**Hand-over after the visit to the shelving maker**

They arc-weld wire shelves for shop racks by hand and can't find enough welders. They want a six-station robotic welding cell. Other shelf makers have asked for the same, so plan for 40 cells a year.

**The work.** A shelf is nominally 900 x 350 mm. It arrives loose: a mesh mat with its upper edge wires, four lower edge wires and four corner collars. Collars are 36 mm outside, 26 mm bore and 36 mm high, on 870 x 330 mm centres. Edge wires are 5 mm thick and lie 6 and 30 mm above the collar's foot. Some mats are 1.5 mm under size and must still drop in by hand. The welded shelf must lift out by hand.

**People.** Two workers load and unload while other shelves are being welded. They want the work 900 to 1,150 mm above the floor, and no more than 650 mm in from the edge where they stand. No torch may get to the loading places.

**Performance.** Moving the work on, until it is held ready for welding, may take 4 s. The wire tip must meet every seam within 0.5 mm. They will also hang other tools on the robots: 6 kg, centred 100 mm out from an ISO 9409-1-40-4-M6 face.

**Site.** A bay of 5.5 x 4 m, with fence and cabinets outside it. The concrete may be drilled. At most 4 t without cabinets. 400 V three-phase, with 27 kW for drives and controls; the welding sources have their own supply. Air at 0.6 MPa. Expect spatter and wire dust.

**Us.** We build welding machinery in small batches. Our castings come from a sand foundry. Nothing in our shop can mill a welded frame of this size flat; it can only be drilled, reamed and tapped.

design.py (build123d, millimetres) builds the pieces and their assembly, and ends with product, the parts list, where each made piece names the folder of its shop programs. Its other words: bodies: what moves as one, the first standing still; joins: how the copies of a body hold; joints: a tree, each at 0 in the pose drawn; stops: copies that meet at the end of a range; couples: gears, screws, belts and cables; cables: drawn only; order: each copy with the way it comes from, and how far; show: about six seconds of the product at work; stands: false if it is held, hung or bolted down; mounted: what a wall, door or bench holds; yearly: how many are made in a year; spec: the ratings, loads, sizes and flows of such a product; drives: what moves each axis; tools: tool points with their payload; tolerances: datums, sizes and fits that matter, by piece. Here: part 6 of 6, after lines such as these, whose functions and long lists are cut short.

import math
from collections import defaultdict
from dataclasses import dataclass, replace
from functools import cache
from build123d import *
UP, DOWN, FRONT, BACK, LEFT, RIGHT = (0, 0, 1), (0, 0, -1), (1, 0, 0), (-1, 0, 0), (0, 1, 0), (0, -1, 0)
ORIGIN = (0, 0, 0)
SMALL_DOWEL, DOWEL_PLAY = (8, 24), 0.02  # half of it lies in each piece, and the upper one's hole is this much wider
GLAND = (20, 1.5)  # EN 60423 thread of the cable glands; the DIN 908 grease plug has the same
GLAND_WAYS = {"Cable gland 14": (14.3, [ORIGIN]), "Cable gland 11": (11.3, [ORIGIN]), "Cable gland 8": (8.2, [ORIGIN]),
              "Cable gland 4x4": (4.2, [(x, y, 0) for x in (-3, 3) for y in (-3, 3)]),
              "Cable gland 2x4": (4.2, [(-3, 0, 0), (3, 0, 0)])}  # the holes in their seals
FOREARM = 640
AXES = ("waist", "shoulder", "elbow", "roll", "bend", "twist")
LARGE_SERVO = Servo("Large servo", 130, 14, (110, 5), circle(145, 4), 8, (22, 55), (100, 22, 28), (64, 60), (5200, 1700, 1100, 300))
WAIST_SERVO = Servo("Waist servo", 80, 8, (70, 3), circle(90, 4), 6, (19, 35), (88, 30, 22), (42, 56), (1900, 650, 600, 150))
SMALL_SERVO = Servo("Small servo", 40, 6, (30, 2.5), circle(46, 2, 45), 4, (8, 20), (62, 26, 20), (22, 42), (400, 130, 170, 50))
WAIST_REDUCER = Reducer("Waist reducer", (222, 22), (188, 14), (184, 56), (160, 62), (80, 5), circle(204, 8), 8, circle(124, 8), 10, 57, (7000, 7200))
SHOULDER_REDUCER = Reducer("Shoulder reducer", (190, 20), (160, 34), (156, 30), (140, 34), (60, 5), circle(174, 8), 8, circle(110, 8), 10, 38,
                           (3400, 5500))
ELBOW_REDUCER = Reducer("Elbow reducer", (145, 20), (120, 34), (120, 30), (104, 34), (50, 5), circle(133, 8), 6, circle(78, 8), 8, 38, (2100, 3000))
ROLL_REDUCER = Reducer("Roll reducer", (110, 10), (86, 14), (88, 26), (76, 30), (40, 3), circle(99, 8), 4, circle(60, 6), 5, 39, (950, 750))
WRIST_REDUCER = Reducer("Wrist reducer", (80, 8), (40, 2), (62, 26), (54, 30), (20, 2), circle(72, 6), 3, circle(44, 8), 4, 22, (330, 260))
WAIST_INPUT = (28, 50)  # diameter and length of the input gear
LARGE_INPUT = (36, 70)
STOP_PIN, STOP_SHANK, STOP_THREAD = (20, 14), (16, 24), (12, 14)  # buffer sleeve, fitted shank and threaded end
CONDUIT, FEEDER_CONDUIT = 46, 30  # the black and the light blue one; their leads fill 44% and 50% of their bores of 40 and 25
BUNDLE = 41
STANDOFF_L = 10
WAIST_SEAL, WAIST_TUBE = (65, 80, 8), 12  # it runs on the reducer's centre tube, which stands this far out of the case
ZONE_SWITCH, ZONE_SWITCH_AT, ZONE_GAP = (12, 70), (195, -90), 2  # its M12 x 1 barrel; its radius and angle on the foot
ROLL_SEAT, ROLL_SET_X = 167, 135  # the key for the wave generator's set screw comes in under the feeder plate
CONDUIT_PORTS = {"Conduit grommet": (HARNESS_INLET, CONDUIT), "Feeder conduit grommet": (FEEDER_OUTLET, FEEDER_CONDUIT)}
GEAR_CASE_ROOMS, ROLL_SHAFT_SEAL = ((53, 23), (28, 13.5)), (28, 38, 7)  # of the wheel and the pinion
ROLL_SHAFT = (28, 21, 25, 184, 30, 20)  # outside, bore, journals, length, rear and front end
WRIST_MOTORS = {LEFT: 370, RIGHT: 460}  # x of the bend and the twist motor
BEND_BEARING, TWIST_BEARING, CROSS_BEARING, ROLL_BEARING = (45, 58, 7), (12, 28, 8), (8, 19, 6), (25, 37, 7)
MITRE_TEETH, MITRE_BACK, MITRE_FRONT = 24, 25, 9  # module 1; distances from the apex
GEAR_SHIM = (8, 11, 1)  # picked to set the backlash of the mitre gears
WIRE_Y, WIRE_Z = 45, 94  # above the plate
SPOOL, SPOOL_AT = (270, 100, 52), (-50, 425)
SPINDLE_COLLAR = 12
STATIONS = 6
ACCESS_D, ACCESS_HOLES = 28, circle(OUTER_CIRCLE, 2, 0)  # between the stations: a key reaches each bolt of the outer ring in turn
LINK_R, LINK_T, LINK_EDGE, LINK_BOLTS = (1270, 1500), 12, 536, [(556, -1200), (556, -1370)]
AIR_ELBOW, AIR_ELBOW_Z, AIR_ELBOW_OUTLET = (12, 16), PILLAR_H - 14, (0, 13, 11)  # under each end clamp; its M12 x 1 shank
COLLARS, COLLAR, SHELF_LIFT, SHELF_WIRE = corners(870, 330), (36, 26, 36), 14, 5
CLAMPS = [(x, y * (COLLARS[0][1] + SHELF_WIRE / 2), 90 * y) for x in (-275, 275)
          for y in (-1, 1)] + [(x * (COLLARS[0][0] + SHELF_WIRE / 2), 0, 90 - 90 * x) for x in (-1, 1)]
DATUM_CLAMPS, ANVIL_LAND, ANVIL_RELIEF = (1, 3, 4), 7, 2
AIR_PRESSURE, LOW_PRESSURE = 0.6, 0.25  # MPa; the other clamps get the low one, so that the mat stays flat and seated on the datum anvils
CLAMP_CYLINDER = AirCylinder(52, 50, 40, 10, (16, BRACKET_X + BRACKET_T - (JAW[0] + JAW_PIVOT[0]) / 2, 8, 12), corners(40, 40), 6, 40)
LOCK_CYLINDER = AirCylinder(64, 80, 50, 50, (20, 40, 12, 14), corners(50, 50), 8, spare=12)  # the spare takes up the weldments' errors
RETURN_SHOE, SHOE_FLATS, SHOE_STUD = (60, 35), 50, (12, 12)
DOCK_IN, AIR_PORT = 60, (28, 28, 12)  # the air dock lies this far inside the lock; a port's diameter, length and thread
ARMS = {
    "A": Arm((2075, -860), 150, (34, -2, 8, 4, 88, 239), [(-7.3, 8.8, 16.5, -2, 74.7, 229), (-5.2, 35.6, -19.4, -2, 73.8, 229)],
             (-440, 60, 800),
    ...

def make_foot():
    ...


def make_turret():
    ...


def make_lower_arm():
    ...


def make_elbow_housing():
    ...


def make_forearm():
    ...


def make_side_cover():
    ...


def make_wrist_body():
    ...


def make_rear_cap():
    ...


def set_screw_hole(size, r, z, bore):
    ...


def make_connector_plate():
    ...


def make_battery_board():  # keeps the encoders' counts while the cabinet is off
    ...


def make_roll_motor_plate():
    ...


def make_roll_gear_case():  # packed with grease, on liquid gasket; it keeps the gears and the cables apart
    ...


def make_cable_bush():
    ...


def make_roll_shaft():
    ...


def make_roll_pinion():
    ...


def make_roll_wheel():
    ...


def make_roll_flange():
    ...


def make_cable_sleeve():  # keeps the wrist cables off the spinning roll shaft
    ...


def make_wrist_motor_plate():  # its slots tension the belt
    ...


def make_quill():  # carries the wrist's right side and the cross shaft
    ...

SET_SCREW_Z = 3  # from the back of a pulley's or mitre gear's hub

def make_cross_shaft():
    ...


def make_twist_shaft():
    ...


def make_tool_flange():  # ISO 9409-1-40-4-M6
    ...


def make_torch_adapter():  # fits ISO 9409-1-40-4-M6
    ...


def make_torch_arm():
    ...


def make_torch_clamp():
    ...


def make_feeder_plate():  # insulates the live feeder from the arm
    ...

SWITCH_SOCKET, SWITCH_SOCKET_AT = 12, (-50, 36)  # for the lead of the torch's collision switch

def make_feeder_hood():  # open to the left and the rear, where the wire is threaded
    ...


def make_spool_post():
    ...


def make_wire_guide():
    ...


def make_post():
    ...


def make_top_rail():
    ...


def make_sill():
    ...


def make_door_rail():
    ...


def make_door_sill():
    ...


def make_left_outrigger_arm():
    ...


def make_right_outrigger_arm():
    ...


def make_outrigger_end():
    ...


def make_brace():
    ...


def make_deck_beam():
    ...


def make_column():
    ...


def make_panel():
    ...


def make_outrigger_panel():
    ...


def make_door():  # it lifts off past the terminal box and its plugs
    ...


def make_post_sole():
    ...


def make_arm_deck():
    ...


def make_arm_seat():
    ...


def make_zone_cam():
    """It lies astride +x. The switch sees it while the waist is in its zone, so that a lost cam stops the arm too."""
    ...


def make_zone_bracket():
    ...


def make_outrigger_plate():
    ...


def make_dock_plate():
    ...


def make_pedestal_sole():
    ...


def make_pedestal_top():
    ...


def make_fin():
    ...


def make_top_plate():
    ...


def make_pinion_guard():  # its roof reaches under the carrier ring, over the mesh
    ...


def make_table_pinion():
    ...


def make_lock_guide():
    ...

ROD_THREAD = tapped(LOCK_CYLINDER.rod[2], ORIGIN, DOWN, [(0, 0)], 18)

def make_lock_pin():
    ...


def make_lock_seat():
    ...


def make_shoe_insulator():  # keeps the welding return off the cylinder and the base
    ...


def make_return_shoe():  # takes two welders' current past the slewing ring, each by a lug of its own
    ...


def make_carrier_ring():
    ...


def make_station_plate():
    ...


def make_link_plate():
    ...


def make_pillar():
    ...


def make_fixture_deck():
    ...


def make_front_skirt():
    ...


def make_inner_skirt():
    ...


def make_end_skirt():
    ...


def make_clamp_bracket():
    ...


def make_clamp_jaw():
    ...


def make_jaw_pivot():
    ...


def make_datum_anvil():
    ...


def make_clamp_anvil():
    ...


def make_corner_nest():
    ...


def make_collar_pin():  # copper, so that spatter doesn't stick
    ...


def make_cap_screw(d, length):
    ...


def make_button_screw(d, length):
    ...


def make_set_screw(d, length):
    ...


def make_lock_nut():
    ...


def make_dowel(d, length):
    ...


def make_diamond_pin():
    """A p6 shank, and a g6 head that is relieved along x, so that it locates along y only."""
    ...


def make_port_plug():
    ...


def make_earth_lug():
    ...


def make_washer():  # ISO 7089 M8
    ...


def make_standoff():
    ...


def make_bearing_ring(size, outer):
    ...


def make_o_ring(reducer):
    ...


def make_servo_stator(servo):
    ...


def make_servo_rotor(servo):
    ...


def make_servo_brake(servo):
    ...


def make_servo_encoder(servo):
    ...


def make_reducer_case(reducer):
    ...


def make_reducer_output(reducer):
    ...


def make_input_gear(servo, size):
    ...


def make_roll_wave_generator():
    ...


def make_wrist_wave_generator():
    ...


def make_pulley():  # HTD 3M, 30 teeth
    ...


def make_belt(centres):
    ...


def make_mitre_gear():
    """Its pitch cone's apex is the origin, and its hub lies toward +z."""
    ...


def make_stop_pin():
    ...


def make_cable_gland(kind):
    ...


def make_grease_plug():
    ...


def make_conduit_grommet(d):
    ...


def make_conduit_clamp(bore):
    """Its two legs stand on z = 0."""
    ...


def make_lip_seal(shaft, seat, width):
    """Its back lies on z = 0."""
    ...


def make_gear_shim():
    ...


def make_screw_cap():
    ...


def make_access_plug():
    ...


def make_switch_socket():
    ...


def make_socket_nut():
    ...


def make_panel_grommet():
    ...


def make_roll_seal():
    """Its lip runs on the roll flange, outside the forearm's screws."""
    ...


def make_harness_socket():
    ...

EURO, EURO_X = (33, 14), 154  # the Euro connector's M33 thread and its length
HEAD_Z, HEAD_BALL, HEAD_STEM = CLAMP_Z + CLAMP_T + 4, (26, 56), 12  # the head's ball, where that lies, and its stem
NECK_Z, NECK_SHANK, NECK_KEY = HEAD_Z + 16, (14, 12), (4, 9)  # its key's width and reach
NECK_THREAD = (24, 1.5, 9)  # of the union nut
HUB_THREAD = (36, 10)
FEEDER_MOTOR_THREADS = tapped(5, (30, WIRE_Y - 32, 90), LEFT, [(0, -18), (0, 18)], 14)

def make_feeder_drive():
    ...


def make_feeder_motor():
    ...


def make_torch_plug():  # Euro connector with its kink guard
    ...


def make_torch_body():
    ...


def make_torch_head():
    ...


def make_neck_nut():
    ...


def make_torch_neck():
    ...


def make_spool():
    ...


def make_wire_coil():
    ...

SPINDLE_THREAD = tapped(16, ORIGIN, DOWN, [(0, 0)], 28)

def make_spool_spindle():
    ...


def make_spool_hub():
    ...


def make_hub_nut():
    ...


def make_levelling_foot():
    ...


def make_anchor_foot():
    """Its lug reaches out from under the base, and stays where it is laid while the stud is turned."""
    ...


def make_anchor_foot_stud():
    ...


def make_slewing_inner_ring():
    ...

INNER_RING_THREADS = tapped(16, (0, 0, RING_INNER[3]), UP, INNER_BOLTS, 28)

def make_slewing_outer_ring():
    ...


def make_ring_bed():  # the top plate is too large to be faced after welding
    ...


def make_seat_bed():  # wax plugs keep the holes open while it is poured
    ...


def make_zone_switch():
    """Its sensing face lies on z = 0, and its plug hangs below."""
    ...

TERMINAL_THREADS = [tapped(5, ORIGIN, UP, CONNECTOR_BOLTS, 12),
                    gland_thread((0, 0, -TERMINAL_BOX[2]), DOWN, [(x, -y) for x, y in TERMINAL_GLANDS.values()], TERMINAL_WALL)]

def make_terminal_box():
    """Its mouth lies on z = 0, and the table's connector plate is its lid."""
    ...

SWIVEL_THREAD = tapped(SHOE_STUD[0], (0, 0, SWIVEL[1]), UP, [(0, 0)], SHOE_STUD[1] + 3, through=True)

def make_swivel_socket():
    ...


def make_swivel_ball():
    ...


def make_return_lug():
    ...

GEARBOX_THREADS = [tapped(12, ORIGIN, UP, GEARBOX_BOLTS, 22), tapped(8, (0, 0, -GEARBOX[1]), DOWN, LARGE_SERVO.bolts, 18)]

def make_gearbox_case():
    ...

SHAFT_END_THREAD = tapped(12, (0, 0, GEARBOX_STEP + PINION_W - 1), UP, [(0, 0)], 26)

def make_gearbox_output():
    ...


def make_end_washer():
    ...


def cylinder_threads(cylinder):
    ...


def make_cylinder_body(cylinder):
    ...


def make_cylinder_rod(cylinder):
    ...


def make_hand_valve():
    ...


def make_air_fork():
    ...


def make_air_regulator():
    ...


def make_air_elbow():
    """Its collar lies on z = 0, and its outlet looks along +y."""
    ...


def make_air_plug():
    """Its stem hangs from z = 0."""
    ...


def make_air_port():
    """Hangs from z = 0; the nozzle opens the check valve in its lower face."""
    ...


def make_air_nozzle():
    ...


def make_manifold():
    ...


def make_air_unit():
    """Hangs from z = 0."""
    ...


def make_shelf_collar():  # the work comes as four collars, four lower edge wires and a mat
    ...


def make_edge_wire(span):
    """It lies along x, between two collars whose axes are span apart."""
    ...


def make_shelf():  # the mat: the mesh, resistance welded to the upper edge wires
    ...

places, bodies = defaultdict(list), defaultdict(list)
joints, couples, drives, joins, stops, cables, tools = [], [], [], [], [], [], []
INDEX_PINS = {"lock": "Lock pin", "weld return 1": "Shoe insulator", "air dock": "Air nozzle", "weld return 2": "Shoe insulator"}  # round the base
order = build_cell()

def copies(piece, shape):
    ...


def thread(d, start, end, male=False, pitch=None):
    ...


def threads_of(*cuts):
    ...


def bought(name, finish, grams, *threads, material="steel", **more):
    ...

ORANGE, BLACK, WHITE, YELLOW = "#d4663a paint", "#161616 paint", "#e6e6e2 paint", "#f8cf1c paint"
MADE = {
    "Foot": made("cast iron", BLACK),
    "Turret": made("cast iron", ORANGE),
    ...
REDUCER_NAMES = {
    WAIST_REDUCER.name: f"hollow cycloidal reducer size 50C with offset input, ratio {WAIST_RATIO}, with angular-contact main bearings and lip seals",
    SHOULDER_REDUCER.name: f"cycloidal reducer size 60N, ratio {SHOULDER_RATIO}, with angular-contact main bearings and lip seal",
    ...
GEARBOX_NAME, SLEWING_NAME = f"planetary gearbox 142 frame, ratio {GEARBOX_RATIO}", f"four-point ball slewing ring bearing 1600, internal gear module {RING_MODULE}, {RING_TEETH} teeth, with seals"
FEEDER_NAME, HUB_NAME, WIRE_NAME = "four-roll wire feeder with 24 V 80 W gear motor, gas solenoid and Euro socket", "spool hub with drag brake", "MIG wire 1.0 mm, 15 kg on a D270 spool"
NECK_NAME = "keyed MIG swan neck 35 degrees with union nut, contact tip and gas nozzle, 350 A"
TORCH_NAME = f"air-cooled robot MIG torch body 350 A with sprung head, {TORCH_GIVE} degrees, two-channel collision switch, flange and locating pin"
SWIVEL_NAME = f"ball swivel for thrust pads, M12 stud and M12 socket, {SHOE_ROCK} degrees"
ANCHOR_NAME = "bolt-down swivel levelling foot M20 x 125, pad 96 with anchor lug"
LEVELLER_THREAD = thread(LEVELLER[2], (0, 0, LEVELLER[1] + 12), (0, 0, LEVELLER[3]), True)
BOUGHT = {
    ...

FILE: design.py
    "Waist input gear": bought(REDUCER_NAMES[WAIST_REDUCER.name], "steel", 180),
    "Shoulder input gear": bought(REDUCER_NAMES[SHOULDER_REDUCER.name], "steel", 410),
    "Elbow input gear": bought(REDUCER_NAMES[ELBOW_REDUCER.name], "steel", 410),
    "Roll wave generator": bought(REDUCER_NAMES[ROLL_REDUCER.name], "steel", 260,
                                  *threads_of(set_screw_hole(4, ROLL_REDUCER.bore / 2 - 0.5, ROLL_SET_X - ROLL_SEAT, ROLL_SHAFT[2]))),
    "Wrist wave generator": bought(REDUCER_NAMES[WRIST_REDUCER.name], "steel", 60),
    "Gearbox case": bought(GEARBOX_NAME, "aluminium", 11000, *threads_of(*GEARBOX_THREADS)),
    "Gearbox output": bought(GEARBOX_NAME, "steel", 5500, *threads_of(SHAFT_END_THREAD)),
    "Gearbox input gear": bought(GEARBOX_NAME, "steel", 410),
    "Slewing outer ring": bought(SLEWING_NAME, "dark grey paint", 185000),
    "Slewing inner ring": bought(SLEWING_NAME, "dark grey paint", 205000, *threads_of(INNER_RING_THREADS)),
    "End washer": bought("shaft end washer 13 x 56 x 6", "zinc steel", 110),
    **{f"{name} bearing {ring} ring": {"bought": f"BEARING {number}"} for name, number in (("Roll", 6805), ("Twist", 6001), ("Cross", 698))
       for ring in ("inner", "outer")},
    **{f"Bend bearing {ring} ring": bought("ball bearing 6809-2RS 45 x 58 x 7", "steel", 20) for ring in ("inner", "outer")},
    "Pulley": bought("timing pulley HTD 3M, 30 teeth, bore 8", "aluminium", 22, *threads_of(set_screw_hole(4, 9.5, SET_SCREW_Z, 8)),
                     material="aluminium"),
    "Bend belt": bought("timing belt HTD 630-3M-9, 3 mm pitch", "black rubber", 14, material="rubber CR"),
    "Twist belt": bought("timing belt HTD 450-3M-9, 3 mm pitch", "black rubber", 10, material="rubber CR"),
    "Mitre gear": bought("hardened mitre bevel gear module 1, 24 teeth, bore 8", "steel", 30,
                         *threads_of(set_screw_hole(4, 9.5, MITRE_BACK - SET_SCREW_Z, 8))),
    "Stop pin": bought("shoulder stop pin 16 with M12 end, class 12.9, with polyurethane buffer sleeve 20", "#b8862b plastic", 75,
                       thread(STOP_THREAD[0], (0, 0, -STOP_SHANK[1]), (0, 0, -STOP_SHANK[1] - STOP_THREAD[1]), True)),
    "Roll seal": bought("axial face seal 114 x 146 NBR", "black rubber", 35, material="rubber NBR"),
    **{piece: bought("radial lip seal DIN 3760 {} x {} x {} NBR".format(*size), "black rubber", grams, material="rubber NBR")
       for piece, size, grams in (("Waist seal", WAIST_SEAL, 22), ("Roll shaft seal", ROLL_SHAFT_SEAL, 7))},
    "Gear shim": bought("shim ring {} x {} x {}".format(*GEAR_SHIM), "steel", 0.4),
    "Grease plug": bought("flanged screw plug M20 x 1.5 with seal", ORANGE, 70, thread(GLAND[0], ORIGIN, (0, 0, -10), True, GLAND[1])),
    **{piece: bought(f"cable gland M20 x 1.5 for {grips} mm", "black plastic", 14, thread(GLAND[0], ORIGIN, (0, 0, -8), True, GLAND[1]), material="PA6")
       for piece, grips in zip(GLAND_WAYS, ("10 to 14", "7 to 12", "5 to 9", "four leads of 4", "two leads of 4"))},
    **{piece: bought(f"conduit grommet {d + 4}", "black rubber", d // 2, material="rubber EPDM") for piece, (_, d) in CONDUIT_PORTS.items()},
    "Conduit clamp": bought(f"split two-hole conduit clamp {CONDUIT} with locking rib and spacers", "black plastic", 24, material="PA6"),
    "Harness clamp": bought(f"split two-hole cable clamp {BUNDLE} with elastomer liner and spacers", "black plastic", 28, material="PA6"),
    "Screw cap": bought("insulating blanking plug 17", "black rubber", 1, material="silicone"),
    "Access plug": bought(f"blanking plug {ACCESS_D}", "black rubber", 8, material="rubber EPDM"),
    "Switch socket": bought("panel socket M12 x 1 with plug, 4 poles, 60 V 4 A", "brass", 30, thread(SWITCH_SOCKET, ORIGIN, (0, 0, -10), True, 1),
                            material="brass"),
    "Socket nut": bought("lock nut M12 x 1", "brass", 3, thread(SWITCH_SOCKET, ORIGIN, (0, 0, 3), pitch=1), material="brass"),
    "Terminal box": bought("die-cast terminal box 176 x 156 x 76 with feet and four M20 entries, IP54", "grey paint", 1100, *threads_of(*TERMINAL_THREADS),
                           material="aluminium"),
    "Return lug": bought("crimped cable lug 70 mm2, M8", "tin", 40, material="copper"),
    "Swivel socket": bought(SWIVEL_NAME, "blackened steel", 100, thread(SHOE_STUD[0], ORIGIN, (0, 0, -SHOE_STUD[1]), True)),
    "Swivel ball": bought(SWIVEL_NAME, "steel", 35, *threads_of(SWIVEL_THREAD)),
    "Ring bed": bought("epoxy chocking resin, poured", "#c8642a plastic", 1600, material="epoxy"),
    "Seat bed": bought("epoxy chocking resin, poured", "#c8642a plastic", 740, material="epoxy"),
    "Zone switch": bought("fail-safe inductive switch M12 x 1, PL d, two outputs, 0.5 to 4 mm, 24 V, with plug", "stainless steel", 60,
                          thread(ZONE_SWITCH[0], ORIGIN, (0, 0, -ZONE_SWITCH[1]), True, 1), material="stainless steel"),
    "Panel grommet": bought("snap-in grommet 44", "black rubber", 8, material="rubber EPDM"),
    "Power socket": bought("keyed bulkhead socket size 10B, 18 poles and earth, 500 V 16 A", "grey paint", 190, material="aluminium"),
    "Signal socket": bought("keyed bulkhead socket size 10B, 42 poles and earth, 250 V 10 A", "grey paint", 190, material="aluminium"),
    "Earth lug": bought("ring terminal M4 with toothed washer, 1.5 mm2", "tin", 2, material="copper"),
    "Port plug": {"bought": "ISO4026 M10x10", "finish": "blackened steel"},  # with thread sealant
    "Standoff": {"bought": f"STANDOFF M3x{STANDOFF_L}"},
    **{f"Dowel {size}": {"bought": f"ISO2338 {size}"} for size in ("6x20", "6x30", "8x24", "12x24")},
    "Diamond pin": bought("diamond locating pin 12 x 24, hardened", "steel", 18),
    "Washer": {"bought": "ISO7089 M8"},
    "Feeder drive": bought(FEEDER_NAME, "aluminium", 2400, thread(EURO[0], (EURO_X, WIRE_Y, WIRE_Z), (EURO_X + EURO[1], WIRE_Y, WIRE_Z), True, 2),
                           material="aluminium"),
    "Feeder motor": bought(FEEDER_NAME, BLACK, 1900, *threads_of(FEEDER_MOTOR_THREADS)),
    "Torch plug": bought("Euro torch connector with kink guard, 350 A", "black plastic", 350, thread(EURO[0], ORIGIN, (0, 0, EURO[1] + 2), pitch=2),
                         material="PA6"),
    "Torch body": bought(TORCH_NAME, "black plastic", 430),
    "Torch head": bought(TORCH_NAME, "black plastic", 130, thread(NECK_THREAD[0], (0, 0, HEAD_Z), (0, 0, NECK_Z), True, NECK_THREAD[1])),
    "Torch neck": bought(NECK_NAME, "chrome", 350, material="brass"),
    "Neck nut": bought(NECK_NAME, "brass", 35, thread(NECK_THREAD[0], (0, 0, NECK_Z - NECK_THREAD[2]), (0, 0, NECK_Z + 1), pitch=NECK_THREAD[1]),
                       material="brass"),
    "Spool spindle": bought(HUB_NAME, "steel", 380, *threads_of(SPINDLE_THREAD)),
    "Spool hub": bought(HUB_NAME, "black plastic", 170,
                        thread(HUB_THREAD[0], (0, 0, SPINDLE_COLLAR + SPOOL[1] - 1), (0, 0, SPINDLE_COLLAR + SPOOL[1] + HUB_THREAD[1]), True, 3),
                        material="PA6"),
    "Hub nut": bought("spool hub nut M36", "black plastic", 45, thread(HUB_THREAD[0], ORIGIN, (0, 0, HUB_THREAD[1] + 1), pitch=3), material="PA6"),
    "Spool": bought(WIRE_NAME, "#26262a plastic", 650, material="PS"),
    "Wire coil": bought(WIRE_NAME, "copper", 15000),
    "Levelling foot": bought("levelling foot M20 x 125, pad 96", BLACK, 900, LEVELLER_THREAD),
    "Anchor foot": bought(ANCHOR_NAME, BLACK, 1050),
    "Anchor foot stud": bought(ANCHOR_NAME, BLACK, 330, LEVELLER_THREAD),
    "Lock nut": {"bought": "ISO4032 M20"},
    **{f"{name} {part}": bought(f"compact non-rotating air cylinder, {'spring return' if c.spring else 'double acting with reed switches'}, "
                                f"bore {c.bore}, stroke {c.stroke}", finish, grams, *threads, material=material)
       for name, c, mass in (("Clamp", CLAMP_CYLINDER, 260), ("Lock", LOCK_CYLINDER, 520))
       for part, finish, grams, threads, material in (("cylinder", "aluminium", mass, threads_of(cylinder_threads(c)), "aluminium"),
                                                      ("piston rod", "chrome", mass // 3, [thread(c.rod[2], (0, 0, c.rod[1]),
                                                          (0, 0, c.rod[1] + c.rod[3]), True)], "steel"))},
    "Hand valve": bought("3/2 toggle hand valve G1/8 with push-in fittings and silencer", "#222222 paint", 150, material="aluminium"),
    "Manifold": bought("air manifold with three 8 mm push-in ports, and four 6 mm outlets behind a check valve", BLACK, 420, material="aluminium"),
    "Air fork": bought("plug-in Y with a 6 mm stem and two push-in ports for 6 mm hose, 1 MPa", "black plastic", 9, material="PA6"),
    "Air regulator": bought(f"miniature pressure regulator, preset to {LOW_PRESSURE} MPa, without bleed, 6 mm stem and push-in port", BLACK, 20,
                            material="aluminium"),
    "Air plug": bought("blanking plug for 8 mm push-in ports, 1 MPa", "black plastic", 2, material="PA6"),
    "Air elbow": bought("bulkhead push-in elbow for 6 mm hose, M12 x 1", "black plastic", 18,
                        thread(AIR_ELBOW[0], ORIGIN, (0, 0, -AIR_ELBOW[1]), True, 1), material="brass"),
    "Air unit": bought("filter, regulator and lubricator G1/4 with gauge", "#1c2230 paint", 650, material="aluminium"),
    "Air port": bought("self-sealing face coupling for air, port with two 8 mm outlets and M12 stud", "zinc steel", 110,
                       thread(AIR_PORT[2], ORIGIN, (0, 0, LINK_T), True)),
    "Air nozzle": bought("self-sealing face coupling for air, nozzle with NBR seal and 8 mm inlet", "zinc steel", 330, *threads_of(ROD_THREAD)),
    "Shelf": bought("wire mat of a shelf 900 x 350, with its upper edge wires", "zinc steel", 1130, prop=True),
    "Shelf collar": bought("corner collar of a wire shelf", "zinc steel", 138, prop=True),
    "Long edge wire": bought("lower edge wire of a shelf, long side", "zinc steel", 128, prop=True),
    "End edge wire": bought("lower edge wire of a shelf, end", "zinc steel", 45, prop=True),
}
STANDARDS = {"Cap screw": "ISO4762", "Button screw": "ISO7380", "Set screw": "ISO4026"}
SCREWS = {piece: {"bought": f"{STANDARDS[kind]} {size}", "finish": "blackened steel"} for piece in places
          for kind, _, size in [piece.split(",")[0].rpartition(" ")] if kind in STANDARDS}

if __name__ == "__main__":
    assembly = Compound(children=[
        *copies("Top plate", make_top_plate()),  # Top plate
        *copies("Post", make_post()),  # Post
        *copies("Post sole", make_post_sole()),  # Post sole
        *copies("Deck beam", make_deck_beam()),  # Deck beam
        *copies("Arm deck", make_arm_deck()),  # Arm deck
        *copies("Arm seat", make_arm_seat()),  # Arm seat
        *copies("Seat bed", make_seat_bed()),  # Seat bed
        *copies("Zone bracket", make_zone_bracket()),  # Zone bracket
        *copies("Zone switch", make_zone_switch()),  # Zone switch
        *copies("Zone cam", make_zone_cam()),  # Zone cam
        *copies("Top rail", make_top_rail()),  # Top rail
        *copies("Sill", make_sill()),  # Sill
        *copies("Door rail", make_door_rail()),  # Door rail
        *copies("Door sill", make_door_sill()),  # Door sill
        *copies("Door", make_door()),  # Door
        *copies("Outrigger panel", make_outrigger_panel()),  # Outrigger panel
        *copies("Left outrigger arm", make_left_outrigger_arm()),  # Left outrigger arm
        *copies("Right outrigger arm", make_right_outrigger_arm()),  # Right outrigger arm
        *copies("Outrigger end", make_outrigger_end()),  # Outrigger end
        *copies("Brace", make_brace()),  # Brace
        *copies("Panel", make_panel()),  # Panel
        *copies("Levelling foot", make_levelling_foot()),  # Levelling foot
        *copies("Anchor foot", make_anchor_foot()),  # Anchor foot
        *copies("Anchor foot stud", make_anchor_foot_stud()),  # Anchor foot stud
        *copies("Lock nut", make_lock_nut()),  # Lock nut
        *copies("Lock cylinder", make_cylinder_body(LOCK_CYLINDER)),  # Lock cylinder
        *copies("Lock piston rod", make_cylinder_rod(LOCK_CYLINDER)),  # Lock piston rod
        *copies("Outrigger plate", make_outrigger_plate()),  # Outrigger plate
        *copies("Lock pin", make_lock_pin()),  # Lock pin
        *copies("Lock guide", make_lock_guide()),  # Lock guide
        *copies("Panel grommet", make_panel_grommet()),  # Panel grommet
        *copies("Return shoe", make_return_shoe()),  # Return shoe
        *copies("Shoe insulator", make_shoe_insulator()),  # Shoe insulator
        *copies("Swivel socket", make_swivel_socket()),  # Swivel socket
        *copies("Swivel ball", make_swivel_ball()),  # Swivel ball
        *copies("Return lug", make_return_lug()),  # Return lug
        *copies("Dock plate", make_dock_plate()),  # Dock plate
        *copies("Air nozzle", make_air_nozzle()),  # Air nozzle
        *copies("Slewing outer ring", make_slewing_outer_ring()),  # Slewing outer ring
        *copies("Slewing inner ring", make_slewing_inner_ring()),  # Slewing inner ring
        *copies("Gearbox case", make_gearbox_case()),  # Gearbox case
        *copies("Gearbox output", make_gearbox_output()),  # Gearbox output
        *copies("Large servo stator", make_servo_stator(LARGE_SERVO)),  # Large servo stator
        *copies("Large servo rotor", make_servo_rotor(LARGE_SERVO)),  # Large servo rotor
        *copies("Large servo brake", make_servo_brake(LARGE_SERVO)),  # Large servo brake
        *copies("Large servo encoder", make_servo_encoder(LARGE_SERVO)),  # Large servo encoder
        *copies("Gearbox input gear", make_input_gear(LARGE_SERVO, LARGE_INPUT)),  # Gearbox input gear
        *copies("Table pinion", make_table_pinion()),  # Table pinion
        *copies("Ring bed", make_ring_bed()),  # Ring bed
        *copies("Pinion guard", make_pinion_guard()),  # Pinion guard
        *copies("Terminal box", make_terminal_box()),  # Terminal box
        *copies("Connector plate", make_connector_plate()),  # Connector plate
        *copies("Standoff", make_standoff()),  # Standoff
        *copies("Battery board", make_battery_board()),  # Battery board
        *copies("Power socket", make_harness_socket()),  # Power socket
        *copies("Signal socket", make_harness_socket()),  # Signal socket
        *copies("Earth lug", make_earth_lug()),  # Earth lug
        *copies("End washer", make_end_washer()),  # End washer
        *copies("Carrier ring", make_carrier_ring()),  # Carrier ring
        *copies("Access plug", make_access_plug()),  # Access plug
        *copies("Dowel 12x24", make_dowel(12, 24)),  # Dowel 12x24
        *copies("Dowel 8x24", make_dowel(*SMALL_DOWEL)),  # Dowel 8x24
        *copies("Diamond pin", make_diamond_pin()),  # Diamond pin
        *copies("Station plate", make_station_plate()),  # Station plate
        *copies("Pillar", make_pillar()),  # Pillar
        *copies("Fixture deck", make_fixture_deck()),  # Fixture deck
        *copies("End skirt", make_end_skirt()),  # End skirt
        *copies("Front skirt", make_front_skirt()),  # Front skirt
        *copies("Inner skirt", make_inner_skirt()),  # Inner skirt
        *copies("Hand valve", make_hand_valve()),  # Hand valve
        *copies("Air fork", make_air_fork()),  # Air fork
        *copies("Air regulator", make_air_regulator()),  # Air regulator
        *copies("Air elbow", make_air_elbow()),  # Air elbow
        *copies("Air plug", make_air_plug()),  # Air plug
        *copies("Manifold", make_manifold()),  # Manifold
        *copies("Collar pin", make_collar_pin()),  # Collar pin
        *copies("Corner nest", make_corner_nest()),  # Corner nest
        *copies("Shelf", make_shelf()),  # Shelf
        *copies("Shelf collar", make_shelf_collar()),  # Shelf collar
        *copies("Long edge wire", make_edge_wire(2 * COLLARS[0][0])),  # Long edge wire
        *copies("End edge wire", make_edge_wire(2 * COLLARS[0][1])),  # End edge wire
        *copies("Clamp cylinder", make_cylinder_body(CLAMP_CYLINDER)),  # Clamp cylinder
        *copies("Clamp piston rod", make_cylinder_rod(CLAMP_CYLINDER)),  # Clamp piston rod
        *copies("Clamp jaw", make_clamp_jaw()),  # Clamp jaw
        *copies("Jaw pivot", make_jaw_pivot()),  # Jaw pivot
        *copies("Clamp anvil", make_clamp_anvil()),  # Clamp anvil
        *copies("Datum anvil", make_datum_anvil()),  # Datum anvil
        *copies("Clamp bracket", make_clamp_bracket()),  # Clamp bracket
        *copies("Air unit", make_air_unit()),  # Air unit
        *copies("Link plate", make_link_plate()),  # Link plate
        *copies("Lock seat", make_lock_seat()),  # Lock seat
        *copies("Air port", make_air_port()),  # Air port
        *copies("Waist reducer case", make_reducer_case(WAIST_REDUCER)),  # Waist reducer case
        *copies("Waist reducer output", make_reducer_output(WAIST_REDUCER)),  # Waist reducer output
        *copies("Waist reducer O-ring", make_o_ring(WAIST_REDUCER)),  # Waist reducer O-ring
        *copies("Turret", make_turret()),  # Turret
        *copies("Waist seal", make_lip_seal(*WAIST_SEAL)),  # Waist seal
        *copies("Stop pin", make_stop_pin()),  # Stop pin
        *copies("Foot", make_foot()),  # Foot
        *copies("Cable gland 14", make_cable_gland("Cable gland 14")),  # Cable gland 14
        *copies("Cable gland 11", make_cable_gland("Cable gland 11")),  # Cable gland 11
        *copies("Cable gland 8", make_cable_gland("Cable gland 8")),  # Cable gland 8
        *copies("Cable gland 4x4", make_cable_gland("Cable gland 4x4")),  # Cable gland 4x4
        *copies("Cable gland 2x4", make_cable_gland("Cable gland 2x4")),  # Cable gland 2x4
        *copies("Waist servo stator", make_servo_stator(WAIST_SERVO)),  # Waist servo stator
        *copies("Waist servo rotor", make_servo_rotor(WAIST_SERVO)),  # Waist servo rotor
        *copies("Waist servo brake", make_servo_brake(WAIST_SERVO)),  # Waist servo brake
        *copies("Waist servo encoder", make_servo_encoder(WAIST_SERVO)),  # Waist servo encoder
        *copies("Waist input gear", make_input_gear(WAIST_SERVO, WAIST_INPUT)),  # Waist input gear
        *copies("Shoulder reducer case", make_reducer_case(SHOULDER_REDUCER)),  # Shoulder reducer case
        *copies("Shoulder reducer output", make_reducer_output(SHOULDER_REDUCER)),  # Shoulder reducer output
        *copies("Shoulder reducer O-ring", make_o_ring(SHOULDER_REDUCER)),  # Shoulder reducer O-ring
        *copies("Shoulder input gear", make_input_gear(LARGE_SERVO, LARGE_INPUT)),  # Shoulder input gear
        *copies("Port plug", make_port_plug()),  # Port plug
        *copies("Lower arm", make_lower_arm()),  # Lower arm
        *copies("Conduit clamp", make_conduit_clamp(CONDUIT)),  # Conduit clamp
        *copies("Harness clamp", make_conduit_clamp(BUNDLE)),  # Harness clamp
        *copies("Elbow housing", make_elbow_housing()),  # Elbow housing
        *copies("Elbow reducer case", make_reducer_case(ELBOW_REDUCER)),  # Elbow reducer case
        *copies("Elbow reducer output", make_reducer_output(ELBOW_REDUCER)),  # Elbow reducer output
        *copies("Elbow reducer O-ring", make_o_ring(ELBOW_REDUCER)),  # Elbow reducer O-ring
        *copies("Roll reducer case", make_reducer_case(ROLL_REDUCER)),  # Roll reducer case
        *copies("Roll reducer output", make_reducer_output(ROLL_REDUCER)),  # Roll reducer output
        *copies("Roll wave generator", make_roll_wave_generator()),  # Roll wave generator
        *copies("Roll shaft", make_roll_shaft()),  # Roll shaft
        *copies("Roll wheel", make_roll_wheel()),  # Roll wheel
        *copies("Roll motor plate", make_roll_motor_plate()),  # Roll motor plate
        *copies("Roll gear case", make_roll_gear_case()),  # Roll gear case
        *copies("Roll shaft seal", make_lip_seal(*ROLL_SHAFT_SEAL)),  # Roll shaft seal
        *copies("Cable bush", make_cable_bush()),  # Cable bush
        *copies("Roll bearing inner ring", make_bearing_ring(ROLL_BEARING, outer=False)),  # Roll bearing inner ring
        *copies("Roll bearing outer ring", make_bearing_ring(ROLL_BEARING, outer=True)),  # Roll bearing outer ring
        *copies("Small servo stator", make_servo_stator(SMALL_SERVO)),  # Small servo stator
        *copies("Small servo rotor", make_servo_rotor(SMALL_SERVO)),  # Small servo rotor
        *copies("Small servo brake", make_servo_brake(SMALL_SERVO)),  # Small servo brake
        *copies("Small servo encoder", make_servo_encoder(SMALL_SERVO)),  # Small servo encoder
        *copies("Roll pinion", make_roll_pinion()),  # Roll pinion
        *copies("Roll seal", make_roll_seal()),  # Roll seal
        *copies("Roll flange", make_roll_flange()),  # Roll flange
        *copies("Cable sleeve", make_cable_sleeve()),  # Cable sleeve
        *copies("Rear cap", make_rear_cap()),  # Rear cap

        *copies("Conduit grommet", make_conduit_grommet(CONDUIT)),  # Conduit grommet
        *copies("Feeder conduit grommet", make_conduit_grommet(FEEDER_CONDUIT)),  # Feeder conduit grommet
        *copies("Elbow input gear", make_input_gear(LARGE_SERVO, LARGE_INPUT)),  # Elbow input gear
        *copies("Wrist reducer case", make_reducer_case(WRIST_REDUCER)),  # Wrist reducer case
        *copies("Wrist reducer output", make_reducer_output(WRIST_REDUCER)),  # Wrist reducer output
        *copies("Wrist wave generator", make_wrist_wave_generator()),  # Wrist wave generator
        *copies("Wrist body", make_wrist_body()),  # Wrist body
        *copies("Forearm", make_forearm()),  # Forearm
        *copies("Twist shaft", make_twist_shaft()),  # Twist shaft
        *copies("Mitre gear", make_mitre_gear()),  # Mitre gear
        *copies("Twist bearing inner ring", make_bearing_ring(TWIST_BEARING, outer=False)),  # Twist bearing inner ring
        *copies("Twist bearing outer ring", make_bearing_ring(TWIST_BEARING, outer=True)),  # Twist bearing outer ring
        *copies("Quill", make_quill()),  # Quill
        *copies("Cross shaft", make_cross_shaft()),  # Cross shaft
        *copies("Gear shim", make_gear_shim()),  # Gear shim
        *copies("Bend bearing inner ring", make_bearing_ring(BEND_BEARING, outer=False)),  # Bend bearing inner ring
        *copies("Bend bearing outer ring", make_bearing_ring(BEND_BEARING, outer=True)),  # Bend bearing outer ring
        *copies("Cross bearing inner ring", make_bearing_ring(CROSS_BEARING, outer=False)),  # Cross bearing inner ring
        *copies("Cross bearing outer ring", make_bearing_ring(CROSS_BEARING, outer=True)),  # Cross bearing outer ring
        *copies("Pulley", make_pulley()),  # Pulley
        *copies("Bend belt", make_belt(FOREARM - WRIST_MOTORS[LEFT])),  # Bend belt
        *copies("Wrist motor plate", make_wrist_motor_plate()),  # Wrist motor plate
        *copies("Side cover", make_side_cover()),  # Side cover
        *copies("Twist belt", make_belt(FOREARM - WRIST_MOTORS[RIGHT])),  # Twist belt
        *copies("Tool flange", make_tool_flange()),  # Tool flange
        *copies("Grease plug", make_grease_plug()),  # Grease plug
        *copies("Feeder plate", make_feeder_plate()),  # Feeder plate
        *copies("Washer", make_washer()),  # Washer
        *copies("Screw cap", make_screw_cap()),  # Screw cap
        *copies("Feeder drive", make_feeder_drive()),  # Feeder drive
        *copies("Feeder motor", make_feeder_motor()),  # Feeder motor
        *copies("Feeder hood", make_feeder_hood()),  # Feeder hood
        *copies("Switch socket", make_switch_socket()),  # Switch socket
        *copies("Socket nut", make_socket_nut()),  # Socket nut
        *copies("Torch plug", make_torch_plug()),  # Torch plug
        *copies("Spool spindle", make_spool_spindle()),  # Spool spindle
        *copies("Spool hub", make_spool_hub()),  # Spool hub
        *copies("Spool post", make_spool_post()),  # Spool post
        *copies("Wire guide", make_wire_guide()),  # Wire guide
        *copies("Spool", make_spool()),  # Spool
        *copies("Wire coil", make_wire_coil()),  # Wire coil
        *copies("Hub nut", make_hub_nut()),  # Hub nut
        *copies("Dowel 6x20", make_dowel(6, 20)),  # Dowel 6x20
        *copies("Dowel 6x30", make_dowel(6, 30)),  # Dowel 6x30
        *copies("Torch clamp", make_torch_clamp()),  # Torch clamp
        *copies("Torch body", make_torch_body()),  # Torch body
        *copies("Torch head", make_torch_head()),  # Torch head
        *copies("Torch neck", make_torch_neck()),  # Torch neck
        *copies("Neck nut", make_neck_nut()),  # Neck nut
        *copies("Torch adapter", make_torch_adapter()),  # Torch adapter
        *copies("Torch arm", make_torch_arm()),  # Torch arm
        *copies("Pedestal sole", make_pedestal_sole()),  # Pedestal sole
        *copies("Pedestal top", make_pedestal_top()),  # Pedestal top
        *copies("Column", make_column()),  # Column
        *copies("Fin", make_fin()),  # Fin
        *copies("Button screw M4x12, thread lock", make_button_screw(4, 12)),  # Button screw M4x12, thread lock
        *copies("Button screw M5x10, thread lock", make_button_screw(5, 10)),  # Button screw M5x10, thread lock
        *copies("Button screw M6x10, thread lock", make_button_screw(6, 10)),  # Button screw M6x10, thread lock
        *copies("Button screw M8x20, thread lock", make_button_screw(8, 20)),  # Button screw M8x20, thread lock
        *copies("Cap screw M3x6", make_cap_screw(3, 6)),  # Cap screw M3x6
        *copies("Cap screw M3x16, thread lock", make_cap_screw(3, 16)),  # Cap screw M3x16, thread lock
        *copies("Cap screw M4x6", make_cap_screw(4, 6)),  # Cap screw M4x6
        *copies("Cap screw M4x8, thread lock", make_cap_screw(4, 8)),  # Cap screw M4x8, thread lock
        *copies("Cap screw M4x10, thread lock", make_cap_screw(4, 10)),  # Cap screw M4x10, thread lock
        *copies("Cap screw M4x16, thread lock", make_cap_screw(4, 16)),  # Cap screw M4x16, thread lock
        *copies("Cap screw M4x20, thread lock", make_cap_screw(4, 20)),  # Cap screw M4x20, thread lock
        *copies("Cap screw M5x12, thread lock", make_cap_screw(5, 12)),  # Cap screw M5x12, thread lock
        *copies("Cap screw M5x16, thread lock", make_cap_screw(5, 16)),  # Cap screw M5x16, thread lock
        *copies("Cap screw M5x20, thread lock", make_cap_screw(5, 20)),  # Cap screw M5x20, thread lock
        *copies("Cap screw M5x30, thread lock", make_cap_screw(5, 30)),  # Cap screw M5x30, thread lock
        *copies("Cap screw M5x35, thread lock", make_cap_screw(5, 35)),  # Cap screw M5x35, thread lock
        *copies("Cap screw M5x70, thread lock", make_cap_screw(5, 70)),  # Cap screw M5x70, thread lock
        *copies("Cap screw M6x12, thread lock", make_cap_screw(6, 12)),  # Cap screw M6x12, thread lock
        *copies("Cap screw M6x20, thread lock", make_cap_screw(6, 20)),  # Cap screw M6x20, thread lock
        *copies("Cap screw M6x20", make_cap_screw(6, 20)),  # Cap screw M6x20
        *copies("Cap screw M6x25, thread lock", make_cap_screw(6, 25)),  # Cap screw M6x25, thread lock
        *copies("Cap screw M6x30, thread lock", make_cap_screw(6, 30)),  # Cap screw M6x30, thread lock
        *copies("Cap screw M6x35, thread lock", make_cap_screw(6, 35)),  # Cap screw M6x35, thread lock
        *copies("Cap screw M8x16, thread lock", make_cap_screw(8, 16)),  # Cap screw M8x16, thread lock
        *copies("Cap screw M8x16", make_cap_screw(8, 16)),  # Cap screw M8x16
        *copies("Cap screw M8x25, thread lock", make_cap_screw(8, 25)),  # Cap screw M8x25, thread lock
        *copies("Cap screw M8x30, thread lock", make_cap_screw(8, 30)),  # Cap screw M8x30, thread lock
        *copies("Cap screw M8x35, thread lock", make_cap_screw(8, 35)),  # Cap screw M8x35, thread lock
        *copies("Cap screw M10x25, thread lock", make_cap_screw(10, 25)),  # Cap screw M10x25, thread lock
        *copies("Cap screw M10x30, thread lock", make_cap_screw(10, 30)),  # Cap screw M10x30, thread lock
        *copies("Cap screw M10x35, thread lock", make_cap_screw(10, 35)),  # Cap screw M10x35, thread lock
        *copies("Cap screw M12x30, thread lock", make_cap_screw(12, 30)),  # Cap screw M12x30, thread lock
        *copies("Cap screw M12x40, thread lock", make_cap_screw(12, 40)),  # Cap screw M12x40, thread lock
        *copies("Cap screw M16x30, thread lock", make_cap_screw(16, 30)),  # Cap screw M16x30, thread lock
        *copies("Cap screw M16x40, thread lock", make_cap_screw(16, 40)),  # Cap screw M16x40, thread lock
        *copies("Cap screw M16x45, thread lock", make_cap_screw(16, 45)),  # Cap screw M16x45, thread lock
        *copies("Cap screw M16x90, thread lock", make_cap_screw(16, 90)),  # Cap screw M16x90, thread lock
        *copies("Set screw M4x6, thread lock", make_set_screw(4, 6)),  # Set screw M4x6, thread lock
        *copies("Set screw M10x20, thread lock", make_set_screw(10, 20)),  # Set screw M10x20, thread lock
    ])


# The arms weld at stations 2 and 3. The loaders work opposite them, at 5 and 6; 1 and 4 idle inside the site's fence
LOADING_STATIONS = (5, 6)


def loading_clamps(at, which=range(len(CLAMPS))):
    return {f"clamp {number}.{k + 1}": at for number in LOADING_STATIONS for k in which}


def at_seam(seam, lift=0):
    return {f"{name} {axis}": 0 if seam is None else ARMS[name].welds[seam][k] - ARMS[name].pose[k] - lift * (axis == "elbow") for name in ARMS
            for k, axis in enumerate(AXES)}


product = {
    "name": "Six-station robotic welding cell for wire shelves",
    "yearly": 40,
    "pieces": {piece: entry for piece, entry in ({piece: {"folder": piece.lower().replace(" ", "_"), **entry}
        for piece, entry in MADE.items()} | BOUGHT | SCREWS).items() if places[piece]},
    "bodies": dict(bodies),
    "joins": joins,
    "joints": joints,  # each arm's own ranges; its controller keeps it off the table and its neighbours, and the torch cable slack
    "stops": stops,
    "couples": couples,
    "drives": drives,
    "tools": tools,
    # The arms' cabinets, their 350 A welders and the cell's cabinet stand apart, and are left out, as are the site's fence and light curtain.
    # Supply: 400 V, 6 kVA an arm and 3 kVA the table, each behind its cabinet's breaker; the welders have their own.
    # Motor rail, 540 V DC from each cabinet's rectifier: one servo stage with overload trip an axis, through the power socket and the harness.
    #   Peaks: shoulder, elbow and table 13 A on 1.5 mm2 (cable d11); waist 7 A on 1.0 mm2 (d10); roll, bend and twist 4 A on 0.5 mm2, from 320 V.
    #   Earth comes in by the power socket, goes to the lug on the connector plate, and on in each motor's cable to its frame.
    # Brake rail, 24 V 5 A from the cabinet: one relay output a brake, 0.3 to 0.8 A, through the signal socket and each motor's power cable.
    # Encoder rail, 5 V 2 A from the cabinet: one serial input an encoder, through the signal socket, each on a shielded lead of its own (d7, and
    #   d5 to the three small servos).
    # Feeder rail, 24 V 5 A from the welder: feeder motor and gas solenoid, through the signal socket (d6).
    # Welding lead and gas hose enter by the foot's two glands, and go with the feeder rail up the harness and the light blue conduit.
    # Welding current: feeder, torch cable, shelf, the anvils that the jaws press it on, deck, pillars, station plates, carrier ring, return shoes.
    #   Those seats are bare. Each welder has a 70 mm2 return of its own, on a lug. The shoes stand on insulators, so that no current crosses the
    #   slewing ring or the cylinders.
    # Air, 0.6 MPa: dump valve and pressure switch in the cell's cabinet, nozzle, the port above it, supply main, air unit, ring main, manifolds,
    #   hand valves, clamp cylinders. The ports shut while the table turns, so the clamps stay closed; they have no switches, and no slip ring.
    #   A fork shares a valve between the two clamps of a side. The valves of the clamps that face the datum clamps are fed through a regulator.
    # Sensor rail, 24 V 1 A from the cell's cabinet: both reed switches of each lifting cylinder, on one lead through the terminal box and its
    #   signal socket. The cabinet switches these cylinders. It starts the table only when all four say down, the arms are home, the light curtain
    #   is clear and the loader has pressed the release button outside it; it starts the arcs only when all four say up and the pressure is there.
    #   Each up switch is set on the working height and lets go 6 beyond it, so that a piston which bottoms in the air doesn't say up.
    # Stop circuit, 24 V, two channels. Each of these opens the motor rails' contactors, drops the brakes and inhibits the arcs:
    #   the buttons on pendants, cabinets and the fence at the loading place, and the fence's gate switch, which also open the dump valve;
    #   each torch's collision switch, on a lead of its own (d4) through the hood's socket, both conduits and the signal socket;
    #   the zone switches of the inner arms (d4, through the terminal box), as soon as a waist leaves the sector of the welding stations;
    #   the safe limits of the inner arms' servo stages: shoulder -30 and elbow -10, so that they can't reach back overhead, and 120 deg/s at the
    #   waist, from which its brake stops it within 25 degrees of the cam's end, with the torch 200 short of a loading fixture at the worst;
    #   the light curtain, which is muted only while the table is locked with its drive's torque off and both zone switches see their cams.
    #   The outer arms can't reach the loading stations.
    "cables": cables,
    "order": order,
    # These are set true on their screws, and then their dowel holes are reamed through both
    "tolerances": {"together": [["Lock guide", "Outrigger plate"], ["Link plate", "Station plate"], ["Torch clamp", "Torch arm"],
                                ["Datum anvil", "Fixture deck"], ["Clamp anvil", "Fixture deck"]]},
    "show": [
        {"move": at_seam(0, 12) | loading_clamps(CLAMP_CYLINDER.home), "seconds": 1},
        {"move": at_seam(0), "seconds": 0.5},
        {"move": at_seam(0, 12), "seconds": 0.4},
        {"move": at_seam(1, 12), "seconds": 1},
        {"move": at_seam(1) | loading_clamps(0, DATUM_CLAMPS), "seconds": 0.5},
        {"move": at_seam(1, 12) | loading_clamps(0), "seconds": 0.4},
        {"move": at_seam(None) | dict.fromkeys(INDEX_PINS, LOCK_CYLINDER.home), "seconds": 1},
        {"move": {"table": 360 / STATIONS}, "seconds": 2.5},
        {"move": dict.fromkeys(INDEX_PINS, 0), "seconds": 0.3},
    ],
    "stands": False,
    # The pedestals' soles and the base's three rear feet are anchored to the floor, which is drilled through them after levelling
    "mounted": [f"{piece}-{k + 1}" for piece in ("Pedestal sole", "Anchor foot") for k in range(len(places[piece]))],
    "spec": {"grams": 3400000, "volts": 400, "watts": 27000},
}
